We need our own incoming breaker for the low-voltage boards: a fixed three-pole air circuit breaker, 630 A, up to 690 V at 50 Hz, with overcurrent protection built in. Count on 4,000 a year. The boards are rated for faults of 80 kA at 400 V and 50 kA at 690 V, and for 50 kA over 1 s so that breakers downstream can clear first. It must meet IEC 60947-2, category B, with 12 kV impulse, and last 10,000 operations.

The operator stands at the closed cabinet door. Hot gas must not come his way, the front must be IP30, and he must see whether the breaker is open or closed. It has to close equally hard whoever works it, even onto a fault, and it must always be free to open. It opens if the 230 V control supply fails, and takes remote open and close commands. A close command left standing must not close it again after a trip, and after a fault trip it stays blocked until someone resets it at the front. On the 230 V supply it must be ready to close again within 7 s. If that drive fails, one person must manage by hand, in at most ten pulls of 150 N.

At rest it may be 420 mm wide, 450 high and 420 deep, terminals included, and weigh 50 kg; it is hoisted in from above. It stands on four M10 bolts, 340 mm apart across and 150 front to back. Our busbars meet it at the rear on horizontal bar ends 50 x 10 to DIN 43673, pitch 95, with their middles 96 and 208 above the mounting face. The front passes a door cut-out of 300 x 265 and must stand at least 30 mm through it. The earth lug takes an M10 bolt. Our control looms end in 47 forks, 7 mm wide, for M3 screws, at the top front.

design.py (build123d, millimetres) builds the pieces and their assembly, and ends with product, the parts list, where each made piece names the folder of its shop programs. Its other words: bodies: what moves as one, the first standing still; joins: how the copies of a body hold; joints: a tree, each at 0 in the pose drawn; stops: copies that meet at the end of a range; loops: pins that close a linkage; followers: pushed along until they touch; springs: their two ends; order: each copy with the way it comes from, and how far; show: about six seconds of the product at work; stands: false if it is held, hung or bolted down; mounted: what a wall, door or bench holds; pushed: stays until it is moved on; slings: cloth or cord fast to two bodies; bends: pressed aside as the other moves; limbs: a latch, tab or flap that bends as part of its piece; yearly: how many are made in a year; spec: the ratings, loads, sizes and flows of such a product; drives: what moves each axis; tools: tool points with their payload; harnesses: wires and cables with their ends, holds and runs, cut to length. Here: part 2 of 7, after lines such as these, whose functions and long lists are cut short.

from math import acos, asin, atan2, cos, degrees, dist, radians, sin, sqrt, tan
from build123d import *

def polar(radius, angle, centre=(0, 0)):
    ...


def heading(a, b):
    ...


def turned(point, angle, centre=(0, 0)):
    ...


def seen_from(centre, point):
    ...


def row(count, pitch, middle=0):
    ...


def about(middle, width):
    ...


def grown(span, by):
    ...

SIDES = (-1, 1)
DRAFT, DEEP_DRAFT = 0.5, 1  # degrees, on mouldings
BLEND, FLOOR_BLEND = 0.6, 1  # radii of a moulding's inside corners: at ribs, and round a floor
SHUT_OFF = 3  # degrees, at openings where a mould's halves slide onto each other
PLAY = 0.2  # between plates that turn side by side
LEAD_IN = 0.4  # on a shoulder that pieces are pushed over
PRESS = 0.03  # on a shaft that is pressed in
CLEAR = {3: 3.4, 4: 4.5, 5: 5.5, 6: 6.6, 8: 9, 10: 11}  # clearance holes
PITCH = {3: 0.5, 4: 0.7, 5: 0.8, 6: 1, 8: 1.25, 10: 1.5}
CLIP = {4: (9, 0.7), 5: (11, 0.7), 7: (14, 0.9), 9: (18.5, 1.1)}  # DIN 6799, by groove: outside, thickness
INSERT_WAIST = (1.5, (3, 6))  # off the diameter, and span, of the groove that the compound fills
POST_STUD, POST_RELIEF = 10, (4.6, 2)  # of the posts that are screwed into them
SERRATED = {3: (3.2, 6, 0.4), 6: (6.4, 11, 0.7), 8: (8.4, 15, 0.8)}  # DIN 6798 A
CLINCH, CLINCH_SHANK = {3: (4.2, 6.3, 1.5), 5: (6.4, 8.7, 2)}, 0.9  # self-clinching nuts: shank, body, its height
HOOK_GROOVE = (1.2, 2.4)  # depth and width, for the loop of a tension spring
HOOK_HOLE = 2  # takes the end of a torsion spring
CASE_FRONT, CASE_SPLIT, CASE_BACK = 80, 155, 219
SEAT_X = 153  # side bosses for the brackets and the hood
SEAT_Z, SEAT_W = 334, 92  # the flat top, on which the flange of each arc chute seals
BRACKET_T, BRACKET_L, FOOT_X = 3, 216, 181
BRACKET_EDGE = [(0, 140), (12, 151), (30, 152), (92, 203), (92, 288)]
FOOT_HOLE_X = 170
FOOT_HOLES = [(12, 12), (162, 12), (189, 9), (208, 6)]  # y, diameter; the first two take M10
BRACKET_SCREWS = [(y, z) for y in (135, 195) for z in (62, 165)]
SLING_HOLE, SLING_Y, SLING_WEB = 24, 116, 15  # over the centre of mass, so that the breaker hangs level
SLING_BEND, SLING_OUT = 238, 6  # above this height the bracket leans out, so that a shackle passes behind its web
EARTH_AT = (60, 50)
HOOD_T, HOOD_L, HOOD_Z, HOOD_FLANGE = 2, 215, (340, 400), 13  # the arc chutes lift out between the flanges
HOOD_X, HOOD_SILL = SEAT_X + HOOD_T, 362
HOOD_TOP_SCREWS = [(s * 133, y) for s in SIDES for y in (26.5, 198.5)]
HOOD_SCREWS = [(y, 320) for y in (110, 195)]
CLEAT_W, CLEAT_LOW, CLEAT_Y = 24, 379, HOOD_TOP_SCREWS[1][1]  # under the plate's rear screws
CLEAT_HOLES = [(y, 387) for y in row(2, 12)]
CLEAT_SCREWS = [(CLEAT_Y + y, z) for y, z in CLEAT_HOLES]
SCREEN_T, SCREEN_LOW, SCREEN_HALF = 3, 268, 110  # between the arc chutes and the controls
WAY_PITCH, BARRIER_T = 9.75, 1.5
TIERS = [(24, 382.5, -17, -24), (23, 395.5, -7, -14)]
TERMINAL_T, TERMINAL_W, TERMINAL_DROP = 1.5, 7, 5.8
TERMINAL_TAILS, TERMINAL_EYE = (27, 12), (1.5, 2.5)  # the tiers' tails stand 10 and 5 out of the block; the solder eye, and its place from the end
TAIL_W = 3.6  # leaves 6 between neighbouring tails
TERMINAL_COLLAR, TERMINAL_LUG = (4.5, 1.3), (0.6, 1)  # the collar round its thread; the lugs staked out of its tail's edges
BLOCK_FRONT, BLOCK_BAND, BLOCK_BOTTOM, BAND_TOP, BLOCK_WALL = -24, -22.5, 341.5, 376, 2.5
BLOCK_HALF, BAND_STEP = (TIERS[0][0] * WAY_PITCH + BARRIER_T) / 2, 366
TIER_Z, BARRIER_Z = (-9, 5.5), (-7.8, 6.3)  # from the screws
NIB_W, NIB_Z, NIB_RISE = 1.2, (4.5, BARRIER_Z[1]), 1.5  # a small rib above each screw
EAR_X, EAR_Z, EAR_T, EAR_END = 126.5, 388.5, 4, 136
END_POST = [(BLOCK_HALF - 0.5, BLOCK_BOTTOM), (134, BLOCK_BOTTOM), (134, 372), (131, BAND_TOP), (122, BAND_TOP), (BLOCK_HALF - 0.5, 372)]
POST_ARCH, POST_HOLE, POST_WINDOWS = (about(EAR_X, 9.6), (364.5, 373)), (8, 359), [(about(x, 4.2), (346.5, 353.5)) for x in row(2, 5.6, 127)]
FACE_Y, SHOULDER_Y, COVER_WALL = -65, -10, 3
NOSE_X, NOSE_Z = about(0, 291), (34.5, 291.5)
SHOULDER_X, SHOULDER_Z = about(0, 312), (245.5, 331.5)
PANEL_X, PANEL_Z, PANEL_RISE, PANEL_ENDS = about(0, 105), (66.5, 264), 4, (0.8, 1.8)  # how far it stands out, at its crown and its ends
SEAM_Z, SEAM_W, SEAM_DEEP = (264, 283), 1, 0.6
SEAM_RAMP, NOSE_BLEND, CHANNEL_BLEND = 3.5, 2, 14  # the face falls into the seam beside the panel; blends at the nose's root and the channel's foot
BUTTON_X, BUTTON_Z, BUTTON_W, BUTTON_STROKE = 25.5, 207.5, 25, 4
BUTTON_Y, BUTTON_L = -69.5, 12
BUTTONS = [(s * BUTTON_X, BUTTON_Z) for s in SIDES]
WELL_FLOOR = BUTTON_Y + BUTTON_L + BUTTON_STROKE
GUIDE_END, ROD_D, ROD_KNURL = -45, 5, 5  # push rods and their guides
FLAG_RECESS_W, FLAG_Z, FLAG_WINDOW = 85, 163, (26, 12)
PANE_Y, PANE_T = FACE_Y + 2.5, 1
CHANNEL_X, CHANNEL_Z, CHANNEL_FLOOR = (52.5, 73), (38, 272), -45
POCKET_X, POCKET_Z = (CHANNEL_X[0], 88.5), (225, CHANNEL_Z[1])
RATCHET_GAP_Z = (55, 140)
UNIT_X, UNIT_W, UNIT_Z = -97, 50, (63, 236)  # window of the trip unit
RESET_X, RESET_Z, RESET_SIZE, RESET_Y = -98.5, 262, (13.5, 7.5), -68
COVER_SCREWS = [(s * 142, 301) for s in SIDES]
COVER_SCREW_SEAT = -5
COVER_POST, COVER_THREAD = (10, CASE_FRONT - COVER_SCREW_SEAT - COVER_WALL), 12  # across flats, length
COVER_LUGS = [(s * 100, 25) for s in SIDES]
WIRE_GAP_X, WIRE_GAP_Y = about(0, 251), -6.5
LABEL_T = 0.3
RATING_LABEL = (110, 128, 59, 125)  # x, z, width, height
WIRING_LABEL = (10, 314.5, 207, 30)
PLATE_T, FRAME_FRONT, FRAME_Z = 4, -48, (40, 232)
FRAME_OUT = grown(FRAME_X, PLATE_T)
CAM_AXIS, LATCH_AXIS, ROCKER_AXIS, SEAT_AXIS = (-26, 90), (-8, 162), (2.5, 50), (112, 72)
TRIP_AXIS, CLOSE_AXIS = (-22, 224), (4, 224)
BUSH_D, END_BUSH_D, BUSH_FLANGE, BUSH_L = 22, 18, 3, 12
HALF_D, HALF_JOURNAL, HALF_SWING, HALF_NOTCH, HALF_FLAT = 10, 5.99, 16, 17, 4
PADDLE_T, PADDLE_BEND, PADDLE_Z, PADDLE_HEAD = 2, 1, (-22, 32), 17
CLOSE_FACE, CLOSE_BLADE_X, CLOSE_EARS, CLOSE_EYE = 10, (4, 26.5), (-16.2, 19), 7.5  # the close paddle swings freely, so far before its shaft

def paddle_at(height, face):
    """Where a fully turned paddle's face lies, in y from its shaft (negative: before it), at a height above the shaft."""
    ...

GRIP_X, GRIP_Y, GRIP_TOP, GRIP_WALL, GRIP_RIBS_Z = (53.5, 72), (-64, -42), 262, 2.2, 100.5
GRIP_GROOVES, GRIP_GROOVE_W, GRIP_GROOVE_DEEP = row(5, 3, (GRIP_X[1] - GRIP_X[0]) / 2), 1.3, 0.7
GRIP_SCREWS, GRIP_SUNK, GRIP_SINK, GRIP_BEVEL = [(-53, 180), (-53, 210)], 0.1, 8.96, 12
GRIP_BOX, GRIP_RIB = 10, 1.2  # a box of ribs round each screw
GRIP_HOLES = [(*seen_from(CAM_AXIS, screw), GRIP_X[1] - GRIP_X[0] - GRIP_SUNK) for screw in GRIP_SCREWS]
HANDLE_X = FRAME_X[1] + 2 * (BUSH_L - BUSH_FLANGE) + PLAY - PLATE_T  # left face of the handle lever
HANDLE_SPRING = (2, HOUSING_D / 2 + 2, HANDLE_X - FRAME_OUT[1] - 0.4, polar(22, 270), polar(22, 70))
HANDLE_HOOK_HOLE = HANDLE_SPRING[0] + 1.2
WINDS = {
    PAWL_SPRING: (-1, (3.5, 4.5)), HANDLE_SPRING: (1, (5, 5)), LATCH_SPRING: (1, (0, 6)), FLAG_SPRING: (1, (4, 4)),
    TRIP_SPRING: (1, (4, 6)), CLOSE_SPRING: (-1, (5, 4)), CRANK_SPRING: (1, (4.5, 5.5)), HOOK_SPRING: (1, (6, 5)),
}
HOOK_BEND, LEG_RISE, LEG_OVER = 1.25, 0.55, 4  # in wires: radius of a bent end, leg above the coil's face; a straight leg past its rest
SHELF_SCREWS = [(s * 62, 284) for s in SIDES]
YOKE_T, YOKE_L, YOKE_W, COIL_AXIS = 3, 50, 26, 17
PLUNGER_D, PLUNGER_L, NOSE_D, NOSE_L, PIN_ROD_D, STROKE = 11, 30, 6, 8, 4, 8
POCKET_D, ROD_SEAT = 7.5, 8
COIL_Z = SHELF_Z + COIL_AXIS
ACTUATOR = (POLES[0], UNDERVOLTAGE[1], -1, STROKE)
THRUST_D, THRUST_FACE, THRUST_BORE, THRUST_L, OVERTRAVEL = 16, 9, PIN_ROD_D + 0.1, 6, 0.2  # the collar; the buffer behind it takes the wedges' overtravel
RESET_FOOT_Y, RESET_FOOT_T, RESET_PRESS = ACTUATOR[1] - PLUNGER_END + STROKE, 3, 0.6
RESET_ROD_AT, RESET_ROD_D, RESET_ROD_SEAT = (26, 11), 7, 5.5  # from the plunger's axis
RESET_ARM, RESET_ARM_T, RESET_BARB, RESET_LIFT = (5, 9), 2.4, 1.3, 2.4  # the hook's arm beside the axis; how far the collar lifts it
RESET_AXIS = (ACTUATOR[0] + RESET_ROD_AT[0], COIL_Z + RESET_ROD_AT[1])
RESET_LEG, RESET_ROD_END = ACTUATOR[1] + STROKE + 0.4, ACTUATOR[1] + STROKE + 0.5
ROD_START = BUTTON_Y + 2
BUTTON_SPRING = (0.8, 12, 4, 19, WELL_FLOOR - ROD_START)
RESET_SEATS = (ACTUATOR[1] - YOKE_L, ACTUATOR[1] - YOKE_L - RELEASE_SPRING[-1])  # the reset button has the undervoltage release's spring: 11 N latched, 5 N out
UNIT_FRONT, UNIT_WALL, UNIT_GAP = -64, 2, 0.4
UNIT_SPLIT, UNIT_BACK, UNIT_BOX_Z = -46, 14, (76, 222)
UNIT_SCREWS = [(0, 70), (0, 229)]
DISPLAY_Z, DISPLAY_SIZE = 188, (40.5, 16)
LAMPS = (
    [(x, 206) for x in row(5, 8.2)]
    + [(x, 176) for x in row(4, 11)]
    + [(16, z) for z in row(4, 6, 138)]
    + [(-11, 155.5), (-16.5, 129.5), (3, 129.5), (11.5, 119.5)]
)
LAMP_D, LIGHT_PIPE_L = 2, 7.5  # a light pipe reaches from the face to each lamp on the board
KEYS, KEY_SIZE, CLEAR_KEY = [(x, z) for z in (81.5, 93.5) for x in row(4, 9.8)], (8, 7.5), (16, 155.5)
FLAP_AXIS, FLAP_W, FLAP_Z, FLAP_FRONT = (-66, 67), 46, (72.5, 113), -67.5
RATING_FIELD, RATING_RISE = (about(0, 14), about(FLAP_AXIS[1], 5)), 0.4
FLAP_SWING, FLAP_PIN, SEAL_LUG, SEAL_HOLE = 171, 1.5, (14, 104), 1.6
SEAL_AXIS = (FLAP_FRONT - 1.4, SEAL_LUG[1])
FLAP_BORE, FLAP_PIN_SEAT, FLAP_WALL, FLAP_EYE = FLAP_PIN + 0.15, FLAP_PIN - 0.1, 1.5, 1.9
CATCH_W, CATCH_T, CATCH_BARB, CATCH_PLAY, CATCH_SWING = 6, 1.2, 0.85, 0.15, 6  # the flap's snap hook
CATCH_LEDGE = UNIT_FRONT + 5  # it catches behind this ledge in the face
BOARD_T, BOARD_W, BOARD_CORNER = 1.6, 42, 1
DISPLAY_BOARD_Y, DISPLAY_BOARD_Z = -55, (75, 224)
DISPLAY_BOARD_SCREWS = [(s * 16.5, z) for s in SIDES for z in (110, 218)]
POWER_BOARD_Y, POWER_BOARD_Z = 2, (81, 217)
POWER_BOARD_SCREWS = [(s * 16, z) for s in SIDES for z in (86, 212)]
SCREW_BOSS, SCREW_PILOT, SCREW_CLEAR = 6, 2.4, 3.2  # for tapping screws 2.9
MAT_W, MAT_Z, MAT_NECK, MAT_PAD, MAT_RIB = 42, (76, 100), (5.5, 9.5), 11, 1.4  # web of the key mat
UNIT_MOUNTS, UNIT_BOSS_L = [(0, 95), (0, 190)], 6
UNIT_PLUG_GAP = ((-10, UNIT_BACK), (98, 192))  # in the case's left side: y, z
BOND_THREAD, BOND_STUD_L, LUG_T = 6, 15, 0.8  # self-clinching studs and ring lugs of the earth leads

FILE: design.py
BOND_WASHER = SERRATED[BOND_THREAD]
BRACKET_BOND, PLATE_BOND = (68, 14), (52, 72)
SHELF_BOND, HOOD_BOND = (-15, 344), (-15, 351)
BOND_WAYS = grown(FRAME_OUT, 14)
HOOD_TIES = [(x, 351) for x in (-108, 5, 27, 50, 85, -90)]  # bridges in the hood frame: x, z
PLATE_TIE, TIE_HOLE = (69, 57), 4.5
GROMMET_BORE, GROMMET_HOLE, GROMMET_BEAD, GROMMET_D, GROMMET_LIP = 8, 11, 12.2, 15, 2
PLATE_GROMMET, SHELF_GROMMET = (52, 90), (64, 14)
SHELF_TIE = (SHELF_GROMMET[0], -4, 265)  # a bridge in a tab of the shelf: x, y of its back, z


# ---------------------------------------------------------------- Sketches and features
CUT = Mode.SUBTRACT
STANDING = (Align.CENTER, Align.CENTER, Align.MIN)
HANGING = (Align.CENTER, Align.CENTER, Align.MAX)
AXES = {"x": (1, 0, 0), "y": (0, 1, 0), "z": (0, 0, 1)}


def plane(axis, at):
    """The sketch plane across an axis; its coordinates are (y, z), (x, z) or (x, y)."""
    return {"x": Plane.YZ.offset(at), "y": Plane.XZ.offset(-at), "z": Plane.XY.offset(at)}[axis]


def belt(*discs):
    """A sketch whose edge runs anticlockwise round discs (centre, radius): 0 is a corner, a negative radius a hollow."""
    following = discs[1:] + discs[:1]
    normals = [heading(a, b) - 90 + degrees(asin((ra - rb) / dist(a, b))) for (a, ra), (b, rb) in zip(discs, following)]
    with BuildSketch() as sketch:
        with BuildLine():
            for (a, ra), (b, rb), into, out in zip(discs, following, normals, normals[1:] + normals[:1]):
                Line(polar(ra, into, a), polar(rb, into, b))
                if rb:
                    wrap = (out - into) % 360 if rb > 0 else -((into - out) % 360)
                    ThreePointArc(polar(rb, into, b), polar(rb, into + wrap / 2, b), polar(rb, out, b))
        make_face()
    return sketch.sketch


def outline(*corners, radius=0):
    """A polygon of corners (u, v) or (u, v, radius)."""
    if sum(a[0] * b[1] - a[1] * b[0] for a, b in zip(corners, corners[1:] + corners[:1])) < 0:
        corners = corners[::-1]
    discs = []
    for before, corner, after in zip(corners[-1:] + corners, corners, corners[1:] + corners[:1]):
        turn = (heading(corner, after) - heading(before, corner) + 180) % 360 - 180
        r = (corner[2] if len(corner) > 2 else radius) * (1 if turn > 0 else -1)
        discs.append((polar(r / cos(radians(turn / 2)), heading(before, corner) + 90 + turn / 2, corner), r))
    return belt(*discs)


def strip(thickness, radius, *path):
    """The section of a bent sheet along its middle line, with this inside radius."""
    ways = [heading(a, b) for a, b in zip(path, path[1:])]
    left, right = [], []
    for point, into, out in zip(path, ways[:1] + ways, ways + ways[-1:]):
        turn = (out - into + 180) % 360 - 180
        for side, edge in ((1, left), (-1, right)):
            corner = polar(side * thickness / 2 / cos(radians(turn / 2)), into + 90 + turn / 2, point)
            edge.append((*corner, (radius if side * turn > 0 else radius + thickness) if turn else 0))
    return outline(*right, *left[::-1])


def boxes(*spans, radius=0):
    """Rectangles, each from its two spans."""
    with BuildSketch() as sketch:
        for u, v in spans:
            with Locations((sum(u) / 2, sum(v) / 2)):
                if radius:
                    RectangleRounded(abs(u[1] - u[0]), abs(v[1] - v[0]), radius)
                else:
                    Rectangle(abs(u[1] - u[0]), abs(v[1] - v[0]))
    return sketch.sketch


def circles(diameter, *centres):
    with BuildSketch() as sketch:
        with Locations(*(centres or [(0, 0)])):
            Circle(diameter / 2)
    return sketch.sketch


def tie_slots(bridges):
    """Two slots beside each bridge for a cable tie."""
    return boxes(*[(about(u, 2.5), about(v, 6)) for middle, v in bridges for u in row(2, 7, middle)], radius=0.5)


def flatted(diameter, across):
    """A round with two flats, as on the camshaft."""
    with BuildSketch() as sketch:
        Circle(diameter / 2)
        Rectangle(across, diameter + 1, mode=Mode.INTERSECT)
    return sketch.sketch


def pad(axis, start, end, sketch, draft=0, mode=Mode.ADD, blend=0):
    """Extrudes a sketch along an axis from start to end. On a moulding it narrows by the draft (widens, if that is negative), and the blend rounds its far end."""
    base, way = plane(axis, start), Vector(AXES[axis]) * (1 if end > start else -1)
    prisms = extrude(sketch.moved(base.location).faces(), amount=abs(end - start), dir=way, mode=Mode.PRIVATE if draft else mode)
    if draft:
        neutral, depth = Plane(base.origin, z_dir=way), Axis(base.origin, way)
        tapers = [prism.draft(prism.faces().filter_by(base, reverse=True), neutral, draft) for prism in prisms.solids()]
        add([taper.fillet(blend, taper.faces().sort_by(depth)[-1].edges()) if blend else taper for taper in tapers], mode=mode)


def pocket(axis, start, end, sketch, draft=0, blend=0):
    pad(axis, start, end, sketch, draft, CUT, blend)


def spin(*profile, mode=Mode.ADD):
    """Revolves a profile of (radius, z) about z."""
    revolve(outline(*profile).moved(Plane.XZ.location), Axis.Z, mode=mode)


def steps(start, *lengths, lead=0.4, lead_ins=()):
    """The profile of a turned shaft from z = start: (diameter, z at its end) for each step, chamfered at its ends and at the shoulders named."""
    profile = []
    for diameter, end in lengths:
        r = diameter / 2
        if start not in lead_ins:
            profile += [(r, start)]
        elif r > profile[-1][0]:
            profile += [(r - LEAD_IN, start), (r, start + LEAD_IN)]
        else:
            before, _ = profile.pop()
            profile += [(before, start - LEAD_IN), (before - LEAD_IN, start), (r, start)]
        profile += [(r, end)]
        start = end
    (r0, z0), (r1, z1) = profile[0], profile[-1]
    return [(0, z0), (r0 - lead, z0), (r0, z0 + lead), *profile[1:-1], (r1, z1 - lead), (r1 - lead, z1), (0, z1)]


def grooved(diameter, groove, places, end):
    """Steps of a shaft with DIN 6799 grooves that begin at these places."""
    return [step for z in places for step in ((diameter, z), (groove, z + CLIP[groove][1] + 0.05))] + [(diameter, end)]


def hook_groove(diameter, at):
    depth, width = HOOK_GROOVE
    revolve(boxes(((diameter / 2 - depth, diameter), about(at, width))).moved(Plane.XZ.location), Axis.Z, mode=CUT)


def hook_hole(spring, end, axis=(0, 0), angle=0):
    """The centre of the hole whose side a torsion spring's first (0) or second (1) end bears on."""
    tip = turned(spring[3 + end], angle)
    outward = spring[0] - HANDLE_HOOK_HOLE if spring == HANDLE_SPRING else HOOK_HOLE - spring[0]
    return polar(dist(tip, (0, 0)) + outward / 2, heading((0, 0), tip), axis)


# ---------------------------------------------------------------- Standard parts
def make_cap_screw(d, length):
    """ISO 4762."""
    head, key = {3: (5.5, 2.5), 4: (7, 3), 5: (8.5, 4), 6: (10, 5), 8: (13, 6)}[d]
    with BuildPart() as screw:
        spin(*steps(-length, (d, 0), (head, d), lead=d / 10))
        with BuildSketch(Plane.XY.offset(d)):
            RegularPolygon(key / 2, 6, major_radius=False)
        extrude(amount=-0.55 * d, mode=CUT)
    return screw.part


def make_button_screw(d, length):
    """ISO 7380."""
    head, height, key = {6: (10.5, 3.3, 4)}[d]
    with BuildPart() as screw:
        spin((0, -length), (d / 2, -length), (d / 2, 0), (head / 2, 0), (head / 2, 0.5), (0.41 * head, 2.2, 4), (0.25 * head, height), (0, height))
        with BuildSketch(Plane.XY.offset(height)):
            RegularPolygon(key / 2, 6, major_radius=False)
        extrude(amount=-2, mode=CUT)
    return screw.part


def make_pan_screw(d, length, plate=0):
    """ISO 7045, or a tapping screw; with a plate it is a terminal screw with its captive square washer under z = 0."""
    head, height = {2.9: (5.5, 2.4), 3: (5.6, 2.4), 3.5: (6.6, 2.9), 4: (8, 3.1), 5: (9.5, 3.7), 6: (12, 4.6)}[d]
    tip = (0.4 * d, 0.1 * d) if d in PITCH else (0.1 * d, 0.8 * d)
    with BuildPart() as screw:
        shank = [(0, -length), (tip[0], -length), (d / 2, tip[1] - length), (d / 2, 0)]
        spin(*shank, (head / 2, 0), (head / 2, 0.72 * height, 0.45 * height), (0.24 * head, height), (0, height))
        for arms in ((0.56 * head, 0.14 * head), (0.14 * head, 0.56 * head)):
            pocket("z", height, 0.35 * height, boxes((about(0, arms[0]), about(0, arms[1]))))
        if plate:
            Box(TERMINAL_W, TERMINAL_W, plate, align=HANGING)
    return screw.part


def make_sunk_screw(d, length):
    """ISO 10642."""
    with BuildPart() as screw:
        spin((0, -length), (d / 2, -length), (d / 2, -0.62 * d), (1.12 * d, 0), (0, 0))
        with BuildSketch():
            RegularPolygon(0.31 * d, 6, major_radius=False)
        extrude(amount=-0.44 * d, mode=CUT)
    return screw.part


def make_set_screw(d, length):
    """ISO 4026."""
    with BuildPart() as screw:
        spin(*steps(-length, (d, 0)))
        with BuildSketch():
            RegularPolygon(d / 4, 6, major_radius=False)
        extrude(amount=-0.6 * d, mode=CUT)
    return screw.part


def hexagon_section(across, height):
    """What the lathe leaves of a hexagon: its corners, chamfered at 30 degrees."""
    rim, corner, fall = 0.49 * across, 0.6 * across, 0.07 * across
    return (0, 0), (rim, 0), (corner, fall), (corner, height - fall), (rim, height), (0, height)


def hexagon(across, height):
    """A hexagon with chamfered corners, from z = 0."""
    with BuildSketch() as sketch:
        RegularPolygon(across / 2, 6, major_radius=False)
    pad("z", 0, height, sketch.sketch)
    spin(*hexagon_section(across, height), mode=Mode.INTERSECT)


def post_stud():
    """The M6 stud of a post, with its thread relief, under z = 0."""
    spin(*steps(-POST_STUD, (6, -POST_RELIEF[1]), (POST_RELIEF[0], 1), lead=0.7))


NUT = {3: (5.5, 2.4), 4: (7, 3.2), 6: (10, 5.2), 8: (13, 6.8), 10: (16, 8.4)}  # ISO 4032: across flats, height


def make_nut(d):
    with BuildPart() as nut:
        hexagon(*NUT[d])
        Hole(d / 2)
    return nut.part


def make_clinch_nut(d):
    """Its body stands on z = 0, its shank in the sheet."""
    shank, body, height = CLINCH[d]
    with BuildPart() as nut:
        Cylinder(body / 2, height, align=STANDING)
        Cylinder(shank / 2, CLINCH_SHANK, align=HANGING)
        Hole(d / 2)
    return nut.part


def make_hex_bolt(d, length):
    """ISO 4017."""
    with BuildPart() as bolt:
        hexagon(*{5: (8, 3.5), 10: (16, 6.4)}[d])
        spin(*steps(-length, (d, 1), lead=0.6))
    return bolt.part


def make_tube(bore, outside, length):
    """A washer, sleeve or bush, or a coil spring at its fitted length."""
    with BuildPart() as tube:
        Cylinder(outside / 2, length, align=STANDING)
        Hole(bore / 2)
    return tube.part


def insert_blank(sizes):
    """Two knurled bands and a waist; its mouth is on z = 0."""
    (outside, length), (waist, (start, end)) = sizes, INSERT_WAIST
    with BuildPart() as blank:
        for diameter, span in ((outside, (0, start)), (outside - waist, (start, end)), (outside, (end, length))):
            pad("z", *span, circles(diameter))
    return blank.part


def make_insert(sizes):
    with BuildPart() as insert:
        add(insert_blank(sizes))
        Hole(3)
    return insert.part


def make_lock_washer():
    """DIN 127 B, M10, pressed flat."""
    with BuildPart() as washer:
        add(make_tube(10.2, 18.1, 2.2))
        with Locations(Location((7, 0, 1.1), (30, 0, 0))):
            Box(7, 0.6, 8, mode=CUT)
    return washer.part


def make_dowel(d, length):
    """ISO 8734, or another plain rod with chamfered ends."""
    with BuildPart() as dowel:
        spin(*steps(0, (d, length), lead=d / 10))
    return dowel.part


def make_clip(groove):
    """DIN 6799, open toward +x."""
    outside, thickness = CLIP[groove]
    with BuildPart() as clip:
        add(make_tube(groove, outside, thickness))
        pocket("z", 0, thickness, boxes(((0, outside), about(0, 0.82 * groove))))
    return clip.part


def make_bush(bore, outside, length):
    """A flanged sintered bush; the flange stands on z = 0."""
    with BuildPart() as bush:
        spin(*steps(BUSH_FLANGE - length, (outside, 0), (outside + 2 * BUSH_FLANGE, BUSH_FLANGE)))
        Hole(bore / 2)
    return bush.part


def make_grommet(sheet):
    """A push-in rubber grommet in a sheet that lies from z = 0 upward; its bead goes first."""
    with BuildPart() as grommet:
        spin(*steps(-GROMMET_LIP, (GROMMET_BEAD, 0), (GROMMET_HOLE, sheet), (GROMMET_D, sheet + GROMMET_LIP), lead=1))
        Hole(GROMMET_BORE / 2)
    return grommet.part


def make_coil_spring(sizes):
    wire, outside, *_, fitted = sizes
    return make_tube(outside - 2 * wire, outside, fitted)


def leg_root(radius, end, side):
    """Where a torsion spring's leg leaves the coil."""
    return polar(radius, heading((0, 0), end) - side * degrees(acos(radius / dist(end, (0, 0)))))


def make_torsion_spring(sizes):
    """The coil as a ring from z = 0, with tangent legs; the first leg's end is bent to -z, the second's to +z."""
    (wire, radius, length, *ends), (hand, hooks) = sizes, WINDS[sizes]
    with BuildPart() as spring:
        add(make_tube(2 * radius - 1.1 * wire, 2 * radius + 1.1 * wire, length))
        for end, hook, way, z in zip(ends, hooks, SIDES, grown((0, length), -LEG_RISE * wire)):
            root = leg_root(radius, end, way * hand)
            with BuildLine() as leg:
                if hook:
                    FilletPolyline((*root, z), (*end, z), (*end, z + way * hook), radius=HOOK_BEND * wire)
                else:
                    Line((*root, z), (*polar(LEG_OVER, heading(root, end), end), z))
            with BuildSketch(Plane((*root, z), z_dir=(*seen_from(root, end), 0))):
                Circle(wire / 2)
            sweep(path=leg.wire())
    return spring.part


# ---------------------------------------------------------------- Front cover
def panel_bow(inset):
    """The side view of the bowed centre panel, or of the hollow behind it."""
    low, high = grown(PANEL_Z, -inset)
    y = FACE_Y + inset
    with BuildSketch() as sketch:
        with BuildLine():
            bow = ThreePointArc((y - PANEL_ENDS[0], low), (y - PANEL_RISE, FLAG_Z), (y - PANEL_ENDS[1], high))
            Polyline(bow @ 1, (y + 1, high), (y + 1, low), bow @ 0)
        make_face()
    return sketch.sketch


def channel(wider=0, bottom=CHANNEL_Z[0]):
    """The handle's channel with its finger pocket, seen from the front."""
    (left, right), (_, far), (low, top) = (grown(span, wider) for span in (CHANNEL_X, POCKET_X, POCKET_Z))
    r = 5 + wider
    return outline((left, bottom, 1), (right, bottom, 1), (right, low, 4.5 - wider), (far, low, r), (far, top, r), (left, top, r))


def cover_seams():
    """The styling grooves: two across, one beside the panel, one round the channel."""
    with BuildSketch() as sketch:
        add(boxes(*[(grown(NOSE_X, 1), (z, z + SEAM_W)) for z in SEAM_Z]))
        add(boxes(((PANEL_X[0] - SEAM_W, PANEL_X[0]), (NOSE_Z[0] - 1, SEAM_Z[0]))))
        add(channel(2.5 + SEAM_W, NOSE_Z[0] - 2))
        add(channel(2.5, NOSE_Z[0] - 4), mode=CUT)
        add(boxes((PANEL_X, (0, SEAM_Z[0]))), mode=CUT)
    return sketch.sketch


def cover_notches():
    """Open to the rear, so that the cover slides over the loom, the earth bolt's head and the earth leads: front end, section."""
    return [
        (WIRE_GAP_Y, boxes((WIRE_GAP_X, about(SHOULDER_Z[1], 12)))),
        (EARTH_AT[0] - 12, boxes((about(NOSE_X[0], 10), about(EARTH_AT[1], 18)))),
        (PLATE_BOND[0] - 8, boxes(*[(about(x, 22), about(NOSE_Z[0], 10)) for x in BOND_WAYS])),
    ]


def cover_box(front, across, height, corner, edge, mode=Mode.ADD):
    """The nose or the shoulder, or the hollow in it: it widens from its rounded front to the case."""
    with BuildPart() as box:
        pad("y", front, CASE_FRONT, boxes((across, height), radius=corner), -DEEP_DRAFT)
        fillet(box.faces().sort_by(Axis.Y)[0].edges(), edge)
    add(box.part, mode=mode)


def trough(front, floor, section, radius, mode=Mode.ADD):
    """The handle's channel, or the wall behind it; its floor sweeps forward at its foot."""
    with BuildPart() as body:
        pad("y", front, floor, section, DRAFT)
        foot = section.bounding_box().min.Y
        pad("x", *NOSE_X, outline((front - 1, foot), (floor, foot, radius), (floor, NOSE_Z[1]), (front - 1, NOSE_Z[1])), mode=Mode.INTERSECT)
    add(body.part, mode=mode)


def make_front_cover():
    wall, inside, seam = COVER_WALL, FACE_Y + COVER_WALL, PANEL_X[0] - SEAM_W
    reset = (about(RESET_X, RESET_SIZE[0] + 1), about(RESET_Z, RESET_SIZE[1] + 1))
    with BuildPart() as cover:
        cover_box(FACE_Y, NOSE_X, NOSE_Z, 5, 2)
        cover_box(SHOULDER_Y, SHOULDER_X, SHOULDER_Z, 1.5, 1)
        root = cover.edges().filter_by_position(Axis.Y, SHOULDER_Y - 0.01, SHOULDER_Y + 0.01).filter_by(Axis.X).filter_by_position(Axis.Z, *about(NOSE_Z[1], 4))
        fillet(root, NOSE_BLEND)
        pad("x", *PANEL_X, panel_bow(0))
        for y, x, z in ((FACE_Y, NOSE_X, NOSE_Z), (SHOULDER_Y, SHOULDER_X, SHOULDER_Z)):
            cover_box(y + wall, grown(x, -wall), grown(z, -wall), 2, 1, CUT)
        pocket("x", *grown(PANEL_X, -wall), panel_bow(wall))
        pocket("y", FACE_Y, FACE_Y + SEAM_DEEP, cover_seams())
        pocket("z", NOSE_Z[0] - 1, SEAM_Z[0], outline((seam - SEAM_RAMP, FACE_Y), (seam, FACE_Y), (seam, FACE_Y + SEAM_DEEP)))
        # Handle channel: its floor is open behind the grip, its walls round the ratchet
        trough(FACE_Y + 1, CHANNEL_FLOOR + 2.5, channel(2.4, NOSE_Z[0] + 1.5), CHANNEL_BLEND + 3)
        pad("y", FACE_Y + 1, CHANNEL_FLOOR - 5.5, boxes((grown(CHANNEL_X, 2), about(CHANNEL_Z[0], 4))), DRAFT)  # fills the wedge under it
        trough(FACE_Y - PANEL_RISE - 1, CHANNEL_FLOOR, channel(0.05), CHANNEL_BLEND, CUT)
        pocket("y", CHANNEL_FLOOR + 3, CHANNEL_FLOOR, boxes((grown(GRIP_X, 0.4), (RATCHET_GAP_Z[0], GRIP_TOP + 0.3))), DRAFT)
        pocket("y", CHANNEL_FLOOR + 3, CHANNEL_FLOOR - 1, boxes((grown(CHANNEL_X, 4), RATCHET_GAP_Z)), DRAFT)
        # Button wells with guides for the push rods
        pad("y", FACE_Y - 2, WELL_FLOOR + 2, boxes(*[(about(x, BUTTON_W + 5), about(z, BUTTON_W + 5)) for x, z in BUTTONS], radius=5), DRAFT)
        pad("y", WELL_FLOOR + 2, GUIDE_END, circles(ROD_D + 5, *BUTTONS), DRAFT)
        pocket("y", BUTTON_Y - 1, WELL_FLOOR, boxes(*[(about(x, BUTTON_W + 1.2), about(z, BUTTON_W + 1.2)) for x, z in BUTTONS], radius=3.5), DRAFT, 0.4)
        pocket("y", WELL_FLOOR, GUIDE_END, circles(ROD_D + 0.3, *BUTTONS))
        # Bevelled recess with the two flag windows
        pad("y", FACE_Y - 2, PANE_Y, boxes((about(0, FLAG_RECESS_W + 2), about(FLAG_Z, 23))), 20)
        pocket("y", FACE_Y, FACE_Y - PANEL_RISE - 1, boxes((about(0, FLAG_RECESS_W - 7), about(FLAG_Z, FLAG_WINDOW[1] + 2))), -41)
        pocket("y", FACE_Y, inside, boxes(*[(about(x, FLAG_WINDOW[0]), about(FLAG_Z, FLAG_WINDOW[1])) for x, _ in BUTTONS]))
        # Trip unit window and the framed guide of the reset button
        pocket("y", FACE_Y, inside, boxes((about(UNIT_X, UNIT_W), UNIT_Z), radius=0.8))
        pad("y", FACE_Y + 1, FACE_Y - 1.5, boxes((grown(reset[0], 1.4), grown(reset[1], 1.2)), radius=0.6))
        pocket("y", FACE_Y - 1.5, inside, boxes(reset, radius=0.6), -DRAFT)
        # Screw wells above, lugs below
        pad("y", SHOULDER_Y + 1, COVER_SCREW_SEAT + wall, circles(17, *COVER_SCREWS), DRAFT)
        pocket("y", SHOULDER_Y, COVER_SCREW_SEAT, circles(12.5, *COVER_SCREWS), DRAFT, BLEND)
        pocket("y", COVER_SCREW_SEAT, COVER_SCREW_SEAT + wall, circles(CLEAR[5], *COVER_SCREWS))
        pad("y", CASE_FRONT, CASE_FRONT - wall, boxes(*[(about(x, 22), (z - 7, NOSE_Z[0])) for x, z in COVER_LUGS], radius=2))
        pocket("y", CASE_FRONT, CASE_FRONT - wall, circles(CLEAR[6], *COVER_LUGS))
        for end, notch_section in cover_notches():
            pocket("y", end, CASE_FRONT, notch_section, -SHUT_OFF)
        for y, (x, z, width, height) in ((FACE_Y, RATING_LABEL), (SHOULDER_Y, WIRING_LABEL)):
            pocket("y", y, y + LABEL_T, boxes((about(x, width + 0.6), about(z, height + 0.6)), radius=1.8))
    return cover.part


def make_label(width, height):
    with BuildPart() as label:
        with BuildSketch():
            RectangleRounded(width, height, 1.5)
        extrude(amount=LABEL_T)
    return label.part


def make_rating_label():
    return make_label(*RATING_LABEL[2:])


def make_wiring_label():
    return make_label(*WIRING_LABEL[2:])


def make_flag_window():
    """One clear pane behind both openings."""
    with BuildPart() as window:
        with BuildSketch():
            RectangleRounded(2 * BUTTON_X + FLAG_WINDOW[0] + 6, FLAG_WINDOW[1] + 6, 1)
        extrude(amount=PANE_T)
    return window.part


def make_push_button():
    """A hollow cap with its face on z = 0; the push rod's knurled end is pressed into its boss."""
    span = about(0, BUTTON_W)
    with BuildPart() as button:
        pad("z", BUTTON_L, 0, boxes((span, span), radius=3), DRAFT)
        fillet(button.faces().sort_by(Axis.Z)[0].edges(), 0.8)
        pocket("z", BUTTON_L, 2, boxes((grown(span, -1.8), grown(span, -1.8)), radius=1.5), DRAFT, FLOOR_BLEND)
        pad("z", 2, 7.5, circles(ROD_D + 3.6), DRAFT)
        fillet(button.edges(Select.LAST).filter_by(GeomType.CIRCLE).sort_by(Axis.Z)[0], BLEND)
        pocket("z", 7.5, 2, circles(ROD_D - 2 * PRESS))
    return button.part


def make_push_rod(shaft, face):
    """At the end of its stroke it has fully turned the paddle whose back lies so far before this shaft."""
    tip = shaft[0] + paddle_at(BUTTON_Z + ROD_D / 2 - shaft[1], face + PADDLE_T) - BUTTON_STROKE
    with BuildPart() as rod:
        spin(*steps(0, *grooved(ROD_D, 4, [GUIDE_END - ROD_START], tip - ROD_START), lead=0.2))
    return rod.part


def make_open_rod():
    return make_push_rod(TRIP_AXIS, HALF_FLAT)


def make_close_rod():
    return make_push_rod(CLOSE_AXIS, CLOSE_FACE)


def make_button_spring():
    return make_coil_spring(BUTTON_SPRING)


def reset_hook():
    """The side view of the reset button's spring arm: a barb behind the yoke, and a ramp in the way of the actuator's collar."""
    root, barb, under = RESET_FOOT_Y + RESET_FOOT_T, ACTUATOR[1], COIL_Z + YOKE_W / 2
    leg, end = RESET_LEG, barb + 2 * STROKE
    low = COIL_Z + sqrt((THRUST_D / 2) ** 2 - RESET_ARM[0] ** 2) - RESET_LIFT
    return outline((root, under), (barb, under), (barb, under - RESET_BARB), (leg, under - RESET_BARB), (leg, low, 0.5), (leg + 2.5, low, 1), (end, low + 3, 0.5),
                   (end, under + RESET_ARM_T, 2), (root, under + RESET_ARM_T + 0.6))


def make_reset_button():
    """A cored bar on a plate, with a cup for its spring and rod. Thrown out, its foot holds the trip paddle turned; pressed in, it can reach nothing but the yoke."""
    across, high, (rod_x, rod_z) = about(RESET_X, RESET_SIZE[0]), about(RESET_Z, RESET_SIZE[1]), RESET_AXIS
    front, back, seat = RESET_FOOT_Y, RESET_FOOT_Y + RESET_FOOT_T, RESET_SEATS[1]
    left, foot, sill, top = across[0] - 0.8, ACTUATOR[0] - PLUNGER_D / 2 - 0.7, high[0] - 0.45, rod_z + 7
    plate = outline((left, COIL_Z - NOSE_D / 2), (foot, COIL_Z - NOSE_D / 2), (foot, sill), (rod_x - 9, sill), (rod_x - 6, rod_z - 6), (rod_x + 6, rod_z - 6), (rod_x + 6, top), (left, top), radius=1)
    arm = grown([ACTUATOR[0] + x for x in RESET_ARM], 0.55)
    with BuildPart() as button:
        pad("x", *arm, reset_hook())
        pad("y", back, CASE_FRONT, boxes((arm, (COIL_Z, top + 2))), DRAFT, Mode.INTERSECT)
        pad("y", back, front, plate, DRAFT)
        pad("y", RESET_Y, front, boxes((across, high), radius=0.8), -DRAFT)
        fillet(button.faces().sort_by(Axis.Y)[0].edges(), 0.5)
        pad("y", back, RESET_SEATS[0] - RESET_PRESS, boxes((across, high), radius=0.8), DRAFT)
        pocket("y", RESET_Y + 2, RESET_SEATS[0], boxes((grown(across, -1.8), grown(high, -1.8)), radius=0.5), -DRAFT)
        pad("y", front, seat - 2, circles(POCKET_D + 3.3, RESET_AXIS), DEEP_DRAFT)
        pad("y", seat - 2, seat - RESET_ROD_SEAT - 2, circles(ROD_D + 4, RESET_AXIS), DEEP_DRAFT)
        pocket("y", back, seat, circles(POCKET_D + PLAY, RESET_AXIS), DEEP_DRAFT)
        pocket("y", seat, seat - RESET_ROD_SEAT, circles(ROD_D - 2 * PRESS, RESET_AXIS))
    return button.part


def make_reset_rod():
    """z is the product's y. It runs in both legs of the actuator's yoke, and its shoulder ends the button's throw on the front one"""
    with BuildPart() as rod:
        spin(*steps(RESET_SEATS[1] - RESET_ROD_SEAT, (ROD_D, RESET_SEATS[0] + YOKE_T + STROKE), (RESET_ROD_D, RESET_ROD_END), lead=0.2))
    return rod.part


def finger_room():
    """The bevel behind the grip's top."""
    u, v = seen_from(CAM_AXIS, (GRIP_Y[1] + 1, GRIP_TOP + 1))
    return outline((u - GRIP_BEVEL, v), (u, v - GRIP_BEVEL), (u, v))


def grip_moulding():
    """A grooved channel, open to the rear, whose lower end curves round the ratchet; about the camshaft, z along it."""
    front, back = (y - CAM_AXIS[0] for y in GRIP_Y)
    top, width, inside = GRIP_TOP - CAM_AXIS[1], GRIP_X[1] - GRIP_X[0], front + GRIP_GROOVE_DEEP + GRIP_WALL
    lever, rib_boxes = HANDLE_X + PLATE_T - GRIP_X[0], [about(v, GRIP_BOX) for _, v, _ in GRIP_HOLES]
    with BuildPart() as grip:
        for face, inset, mode in ((front, 0, Mode.ADD), (inside, GRIP_WALL, CUT)):
            with BuildPart(mode=mode) as body:
                pad("z", 0, width, outline((face, face, -face), (1, face), (1, top - inset), (face, top - inset - 0.4, 3 - inset)))
                pad("x", back, front, boxes(((front - 1, top + 1), (inset, width - inset))), DRAFT, Mode.INTERSECT)
                cheeks = body.faces().filter_by(lambda cheek: abs(cheek.normal_at().Z) > 0.9)
                fillet(cheeks.edges().filter_by_position(Axis.X, front - 1, back - 1), BLEND)
        pocket("x", front, front + GRIP_GROOVE_DEEP, boxes(*[((GRIP_RIBS_Z - CAM_AXIS[1], top + 1), about(z, GRIP_GROOVE_W)) for z in GRIP_GROOVES]), DRAFT, BLEND)
        pocket("z", 0, width, finger_room())
        # The screws draw the steel lever against these ribs
        pad("x", inside, back, boxes(*[(span, (lever, width - 1)) for span in rib_boxes]), DRAFT)
        pocket("x", back, inside, boxes(*[(grown(span, -GRIP_RIB), (lever + GRIP_RIB, width - GRIP_WALL - BLEND)) for span in rib_boxes], radius=1), DRAFT, BLEND)
    return grip.part


def make_handle_grip():
    with BuildPart() as grip:
        add(grip_moulding())
        with Locations(*GRIP_HOLES):
            CounterSinkHole(CLEAR[4] / 2, GRIP_SINK / 2, counter_sink_angle=90)  # through both cheeks, so that the screws' tips are free
    return grip.part

# ---------------------------------------------------------------- Brackets, hood and terminal block
def make_right_bracket():
    t, (*edge, (ear_front, top)) = BRACKET_T, BRACKET_EDGE
    x = SEAT_X + t / 2
    ear = Plane((x + SLING_OUT, SLING_Y, top), x_dir=AXES["y"], z_dir=(top - SLING_BEND, 0, -SLING_OUT))
    with BuildPart() as bracket:
        pad("y", 0, BRACKET_L, strip(t, t, (x + SLING_OUT, top), (x, SLING_BEND), (x, t / 2), (FOOT_X, t / 2)))
        pad("x", SEAT_X, FOOT_X, outline((0, 0, 0), *edge, (ear_front, top + t, 0), (BRACKET_L, top + t, 0), (BRACKET_L, 0, 0), radius=5), mode=Mode.INTERSECT)
        fillet(bracket.faces().sort_by(Axis.Z)[-1].edges().sort_by(SortBy.LENGTH)[:2], 5)
        for y, diameter in FOOT_HOLES:
            pocket("z", 0, t, circles(diameter, (FOOT_HOLE_X, y)))
        pocket("x", *about(x, t), circles(CLEAR[6], *BRACKET_SCREWS) + circles(BOND_THREAD, BRACKET_BOND))
        with BuildSketch(ear):
            with Locations((0, -SLING_WEB - SLING_HOLE / 2)):
                Circle(SLING_HOLE / 2)
        extrude(amount=t, both=True, mode=CUT)
    return bracket.part


def make_left_bracket():
    with BuildPart() as bracket:
        add(make_right_bracket())
        mirror(about=Plane.YZ, mode=Mode.REPLACE)
        pocket("x", -SEAT_X, -SEAT_X - BRACKET_T, circles(CLEAR[10], EARTH_AT))
    return bracket.part


def make_hood_frame():
    """A U of sheet: the front carries the terminal block, the cheeks stand on legs; two tabs and two flanges take the hood plate."""
    t, (low, top) = HOOD_T, HOOD_Z
    x, z, (screw_x, screw_y) = HOOD_X - t / 2, top - t / 2, HOOD_TOP_SCREWS[2]
    (leg_front, leg_z), (leg_back, _) = HOOD_SCREWS
    tab, flange_front, flange_back = about(screw_x, 20), 70, CLEAT_Y - CLEAT_W / 2 - 4
    with BuildPart() as frame:
        pad("z", low, top, strip(t, 1, (0, t / 2), (x, t / 2), (x, flange_front)))
        pad("y", flange_front, flange_back, strip(t, 1, (x, low), (x, z), (HOOD_X - HOOD_FLANGE, z)))
        pad("x", SEAT_X, HOOD_X, boxes(((flange_back, HOOD_L), HOOD_Z)))
        pocket("z", top, top - 4, boxes((grown(tab, t), (0, t)), *[(about(x, t), (y, y + t)) for y in (flange_front - t, flange_back)]))  # bend reliefs
        pad("x", *tab, strip(t, 1, (t / 2, low), (t / 2, z), (screw_y + 8, z)))
        pad("x", SEAT_X, HOOD_X, outline((leg_front - 20, low), (leg_front - 10, leg_z - 9, 4), (leg_back + 10, leg_z - 9, 4), (HOOD_L, low)))
        pocket("x", SEAT_X, HOOD_X, circles(CLEAR[6], *HOOD_SCREWS) + circles(CLEAR[3], *CLEAT_SCREWS))
        pocket("y", 0, t, circles(CLINCH[5][0], (EAR_X, EAR_Z)))
        mirror(about=Plane.YZ)
        pocket("y", 0, t, boxes((about(0, TIERS[0][0] * WAY_PITCH + 2), (HOOD_SILL, top + 5)), radius=3))  # for the terminals' tails
        pocket("y", 0, t, tie_slots(HOOD_TIES))
        pocket("z", top, top - t, circles(CLINCH[3][0], *HOOD_TOP_SCREWS))
        pocket("y", 0, t, circles(BOND_THREAD, HOOD_BOND))
    return frame.part


def make_hood_plate():
    with BuildPart() as plate:
        pad("z", 0, HOOD_T, boxes((about(0, 2 * HOOD_X), (0, HOOD_L)), radius=1))
        pocket("z", 0, HOOD_T, circles(CLEAR[3], *HOOD_TOP_SCREWS))
    return plate.part


def make_hood_cleat():
    """An angle inside a cheek of the hood; it comes off with the plate, and frees the outer arc chute"""
    t, screw_x = HOOD_T, HOOD_TOP_SCREWS[-1][0]
    x, z = SEAT_X - t / 2, HOOD_Z[1] - t / 2
    with BuildPart() as cleat:
        pad("y", *about(0, CLEAT_W), strip(t, 1, (x, CLEAT_LOW), (x, z), (screw_x - 8, z)))
        pocket("x", *about(x, t), circles(CLINCH[3][0], *CLEAT_HOLES))
        pocket("z", *about(z, t), circles(CLINCH[3][0], (screw_x, 0)))
    return cleat.part


def make_arc_screen():
    """An insulating wall across the hood, clamped between the case and the release shelf: the chutes' gas meets no bare steel, and leaves to the rear"""
    side, top, over_cover, flange = SEAT_X - 0.5, HOOD_Z[1] - 0.5, SEAT_Z, HOOD_X - HOOD_FLANGE - 1
    half = [(SCREEN_HALF, SCREEN_LOW), (SCREEN_HALF, over_cover, 3), (side, over_cover), (side, top - 4.5), (flange, top - 4.5, 3), (flange, top)]
    with BuildPart() as screen:
        pad("z", 0, SCREEN_T, outline(*half, *[(-x, *rest) for x, *rest in half[::-1]], radius=1))
        pocket("z", 0, SCREEN_T, circles(CLEAR[6], *SHELF_SCREWS))
    return screen.part


def block_hollow():
    """Behind the number band and under the posts' windows; it is open below."""
    (_, end), (sill, _) = POST_WINDOWS[1]
    half = [(end, BLOCK_BOTTOM - 3), (end, sill - 1.5), (BLOCK_HALF + BLOCK_WALL, sill - 1.5), (BLOCK_HALF + BLOCK_WALL, BAND_STEP + 5)]
    return outline(*half, *[(-x, z) for x, z in half[::-1]], radius=2)


def make_terminal_block():
    """Two tiers of barriered ways over a number band, between two cored posts; hollow from the rear."""
    wall, across, post_front = BLOCK_WALL, about(0, 2 * BLOCK_HALF), BLOCK_FRONT - 0.5
    (left, right), (low, top) = POST_ARCH
    with BuildPart() as block:
        # One end: ear and post with its pockets
        pad("y", 0, -EAR_T, boxes(((BLOCK_HALF - 7, EAR_END), (BAND_STEP + 3, HOOD_Z[1])), radius=1.5), DRAFT)
        pad("y", 0, post_front, outline(*END_POST), DRAFT)
        pocket("y", 0, -EAR_T, circles(CLEAR[5], (EAR_X, EAR_Z)))
        arch = outline((left, low), (right, low), (right, top, 4.5), (left, top, 4.5), radius=1)
        pocket("y", post_front, -wall, arch + circles(POST_HOLE[0], (EAR_X, POST_HOLE[1])) + boxes(*POST_WINDOWS, radius=1), DRAFT, BLEND)
        mirror(about=Plane.YZ)
        # Number bands and tiers
        pad("y", 0, BLOCK_BAND, boxes((across, (BLOCK_BOTTOM + 0.5, BAND_STEP + 1))), DRAFT)
        pad("y", 0, BLOCK_FRONT, boxes((across, (BAND_STEP, BAND_TOP))), DRAFT)
        for count, z, floor, front in TIERS:
            pad("y", 0, floor, boxes((about(0, count * WAY_PITCH), [z + v for v in TIER_Z])), DRAFT)
            pad("y", front, 0, boxes(*[(about(x, BARRIER_T), [z + v for v in BARRIER_Z]) for x in row(count + 1, WAY_PITCH)]), -DRAFT)
            pad("y", floor - NIB_RISE, 0, boxes(*[(about(x, NIB_W), [z + v for v in NIB_Z]) for x in row(count, WAY_PITCH)]), -DRAFT)
        pocket("y", 0, BLOCK_BAND + wall, block_hollow(), SHUT_OFF, BLEND)
        pocket("y", 0, BLOCK_BAND + wall, boxes((grown(across, -1), (BAND_STEP - 4, BAND_TOP - wall - 1)), radius=1), DRAFT, BLEND)
        for count, z, floor, _ in TIERS:
            cell = (z - TERMINAL_DROP - wall, z + TIER_Z[1] - wall)  # each tail has its own, between ribs
            pocket("y", 0, floor + wall, boxes(*[(about(x, WAY_PITCH - BARRIER_T), cell) for x in row(count, WAY_PITCH)], radius=1), DRAFT, BLEND)
        # Holes for the terminals' collars, slots for their tails
        for count, z, floor, _ in TIERS:
            ways, tail = row(count, WAY_PITCH), z - TERMINAL_DROP
            pocket("y", floor, floor + 1.2, boxes(*[(about(x, TAIL_W + PLAY), (tail, tail + 2)) for x in ways]))  # clears the bend
            with BuildSketch(plane("y", floor)):
                add(circles(TERMINAL_COLLAR[0] + PLAY, *[(x, z) for x in ways]))
                add(boxes(*[(about(x, TAIL_W + PLAY), about(tail, TERMINAL_T + PLAY)) for x in ways]))
            extrude(amount=-wall - BLEND, mode=CUT)
    return block.part


def make_terminal(tail, staked=True):
    """A brass angle on z = 0 with a tapped collar; its tail is staked behind the block's wall, and takes the loom's wire in its eye."""
    t, (collar, height), (lug, long) = TERMINAL_T, TERMINAL_COLLAR, TERMINAL_LUG
    neck = -BLOCK_WALL - long
    with BuildPart() as terminal:
        pad("x", *about(0, TERMINAL_W), strip(t, 1.2, (4, t / 2), (-TERMINAL_DROP, t / 2), (-TERMINAL_DROP, -tail)))
        pad("z", 0, -height, circles(collar))
        pocket("z", -height, t, circles(3))
        pocket("y", *about(-TERMINAL_DROP, t), circles(TERMINAL_EYE[0], (0, TERMINAL_EYE[1] - tail)))
        pocket("z", -tail, t, boxes(*[((s * TAIL_W / 2, s * TERMINAL_W), (-TERMINAL_DROP - t, -TERMINAL_W / 2)) for s in SIDES]))
        if staked:
            pad("y", *about(-TERMINAL_DROP, t), boxes((about(0, TAIL_W + 2 * lug), (neck, -BLOCK_WALL))))
            pocket("y", *about(-TERMINAL_DROP, t), boxes(*[(about(x, 2 * lug), (neck - long, neck)) for x in about(0, TAIL_W)]))
    return terminal.part


def make_cover_post():
    """A hexagon post: M6 into the case, M5 for the cover's screw"""
    length = COVER_POST[1]
    with BuildPart() as post:
        hexagon(*COVER_POST)
        post_stud()
        pocket("z", length, length - COVER_THREAD, circles(5))
    return post.part


# ---------------------------------------------------------------- Trip unit
def unit_section(inset=0, height=UNIT_Z, radius=0.8):
    return boxes((about(0, UNIT_W - 2 * (UNIT_GAP + inset)), grown(height, -UNIT_GAP - inset)), radius=radius)


def key_shapes(gap):
    with BuildSketch() as sketch:
        add(boxes(*[(about(x, KEY_SIZE[0] + gap), about(z, KEY_SIZE[1] + gap)) for x, z in KEYS], radius=1))
        add(circles(KEY_SIZE[0] + gap, CLEAR_KEY))
    return sketch.sketch


def make_trip_unit_face():
    inside, slot = UNIT_FRONT + UNIT_WALL, (FLAP_Z[1] - CATCH_T - CATCH_PLAY, FLAP_Z[1] + 2.1)
    lug = belt((FLAP_AXIS, FLAP_EYE), ((UNIT_FRONT, FLAP_AXIS[1] - 2.1), 0), ((UNIT_FRONT, FLAP_AXIS[1] + 2.1), 0))
    with BuildPart() as face:
        pad("y", UNIT_SPLIT, UNIT_FRONT, unit_section(), DRAFT)
        pocket("y", UNIT_SPLIT, inside, unit_section(UNIT_WALL), DRAFT, BLEND)
        pocket("y", UNIT_FRONT, inside, boxes((about(0, DISPLAY_SIZE[0]), about(DISPLAY_Z, DISPLAY_SIZE[1]))))
        pocket("y", UNIT_FRONT, UNIT_FRONT + 1, boxes((about(0, DISPLAY_SIZE[0] + 2.2), about(DISPLAY_Z, DISPLAY_SIZE[1] + 2.2))))
        pocket("y", UNIT_FRONT, inside, circles(LAMP_D - 2 * PRESS, *LAMPS))
        pocket("y", UNIT_FRONT, inside, key_shapes(0.4))
        pad("y", inside, UNIT_SPLIT - 1, boxes(*[(about(x, 1.6), sorted((z, wall))) for (x, z), wall in zip(UNIT_SCREWS, grown(UNIT_Z, -UNIT_WALL))]), DRAFT)  # ribs
        for spots, end in ((DISPLAY_BOARD_SCREWS, DISPLAY_BOARD_Y), (UNIT_SCREWS, UNIT_SPLIT)):
            pad("y", inside, end, circles(SCREW_BOSS, *spots), DRAFT)
            pocket("y", end, inside, circles(SCREW_PILOT, *spots), DRAFT)
        # Hinge lugs, slot for the flap's hook, sealing lug and the field for the rated current
        for s in SIDES:
            pad("x", s * (FLAP_W / 2 - 6.2), s * (FLAP_W / 2 - 2.2), lug)
        pocket("x", *about(0, FLAP_W), circles(FLAP_PIN_SEAT, FLAP_AXIS))
        pad("y", inside, CATCH_LEDGE, boxes((about(0, CATCH_W + 4), grown(slot, 1.5))))
        pocket("y", UNIT_FRONT, CATCH_LEDGE, boxes((about(0, CATCH_W + 1), slot)))
        pad("y", UNIT_FRONT, FLAP_FRONT - 3.5, boxes((about(SEAL_LUG[0], 2.4), about(SEAL_LUG[1], 7))), DRAFT)
        pocket("x", *about(SEAL_LUG[0], 3), circles(SEAL_HOLE, SEAL_AXIS))
        pad("y", UNIT_FRONT, UNIT_FRONT - RATING_RISE, boxes(RATING_FIELD, radius=1))
    return face.part


def plug_gap():
    return boxes((about(-UNIT_W / 2, 6.4), UNIT_PLUG_GAP[1]))


def make_trip_unit_case():
    """The deep box behind the face, with a flange that closes it"""
    floor = UNIT_BACK - UNIT_WALL
    with BuildPart() as case:
        pad("y", UNIT_SPLIT, UNIT_SPLIT + UNIT_WALL, unit_section())
        pad("y", UNIT_SPLIT + UNIT_WALL, UNIT_BACK, unit_section(0.1, UNIT_BOX_Z, 4.5), DEEP_DRAFT, blend=FLOOR_BLEND + UNIT_WALL)
        pocket("y", UNIT_SPLIT, floor, unit_section(UNIT_WALL, UNIT_BOX_Z, 2.5), DEEP_DRAFT, FLOOR_BLEND)
        pocket("y", UNIT_SPLIT, UNIT_SPLIT + UNIT_WALL, circles(SCREW_CLEAR, *UNIT_SCREWS))
        pad("y", floor, POWER_BOARD_Y + BOARD_T, circles(SCREW_BOSS, *POWER_BOARD_SCREWS), DRAFT)
        pocket("y", POWER_BOARD_Y, floor, circles(SCREW_PILOT, *POWER_BOARD_SCREWS), DRAFT)
        pad("y", floor, floor - UNIT_BOSS_L, circles(7.5, *UNIT_MOUNTS), DRAFT)
        pocket("y", UNIT_BACK, floor - UNIT_BOSS_L, circles(2.8, *UNIT_MOUNTS), DRAFT)
        pocket("y", *UNIT_PLUG_GAP[0], plug_gap(), -SHUT_OFF)
    return case.part


def make_display_window():
    with BuildPart() as window:
        Box(DISPLAY_SIZE[0] + 2, DISPLAY_SIZE[1] + 2, 1, align=STANDING)
    return window.part


def make_display():
    """Four seven-segment digits with their points, standing on the board."""
    height = DISPLAY_BOARD_Y - UNIT_FRONT - UNIT_WALL
    with BuildPart() as display:
        Box(DISPLAY_SIZE[0] - 0.5, DISPLAY_SIZE[1] - 0.5, height, align=STANDING)
        with BuildSketch(Plane.XY.offset(height)):
            for x in row(4, 10):
                with Locations(*[(x + 0.14 * v, v) for v in row(3, 4.6)]):
                    Rectangle(3.8, 0.9)
                with Locations(*[(x + u + 0.14 * v, v) for u in row(2, 5) for v in row(2, 4.6)]):
                    Rectangle(0.9, 3.6, rotation=-8)
                with Locations((x + 3.6, -4.6)):
                    Circle(0.5)
        extrude(amount=0.3)
    return display.part


def make_key_mat():
    """Nine keys on one web behind the face; each has a pip just over its switch."""
    inside, half, (low, high) = UNIT_FRONT + UNIT_WALL, MAT_W / 2, MAT_Z
    (left, neck), (_, right), (under, top) = MAT_NECK, *[about(middle, MAT_PAD) for middle in CLEAR_KEY]
    web = outline((-half, low), (half, low), (half, high), (neck, high), (neck, under), (right, under), (right, top), (left, top), (left, high), (-half, high), radius=1)
    ribs = [*[(about(0, MAT_W - 3), about(z, MAT_RIB)) for z in grown(MAT_Z, -0.9)], (grown((left, right), -1.5), about(top - 0.9, MAT_RIB))]
    with BuildPart() as mat:
        pad("y", inside, inside + 1, web)
        pad("y", inside, UNIT_FRONT - 0.5, key_shapes(0))
        pad("y", inside + 1, inside + 1.8, circles(3, *KEYS, CLEAR_KEY))
        pad("y", inside + 1, DISPLAY_BOARD_Y, boxes(*ribs), 1)  # the board clamps them
    return mat.part
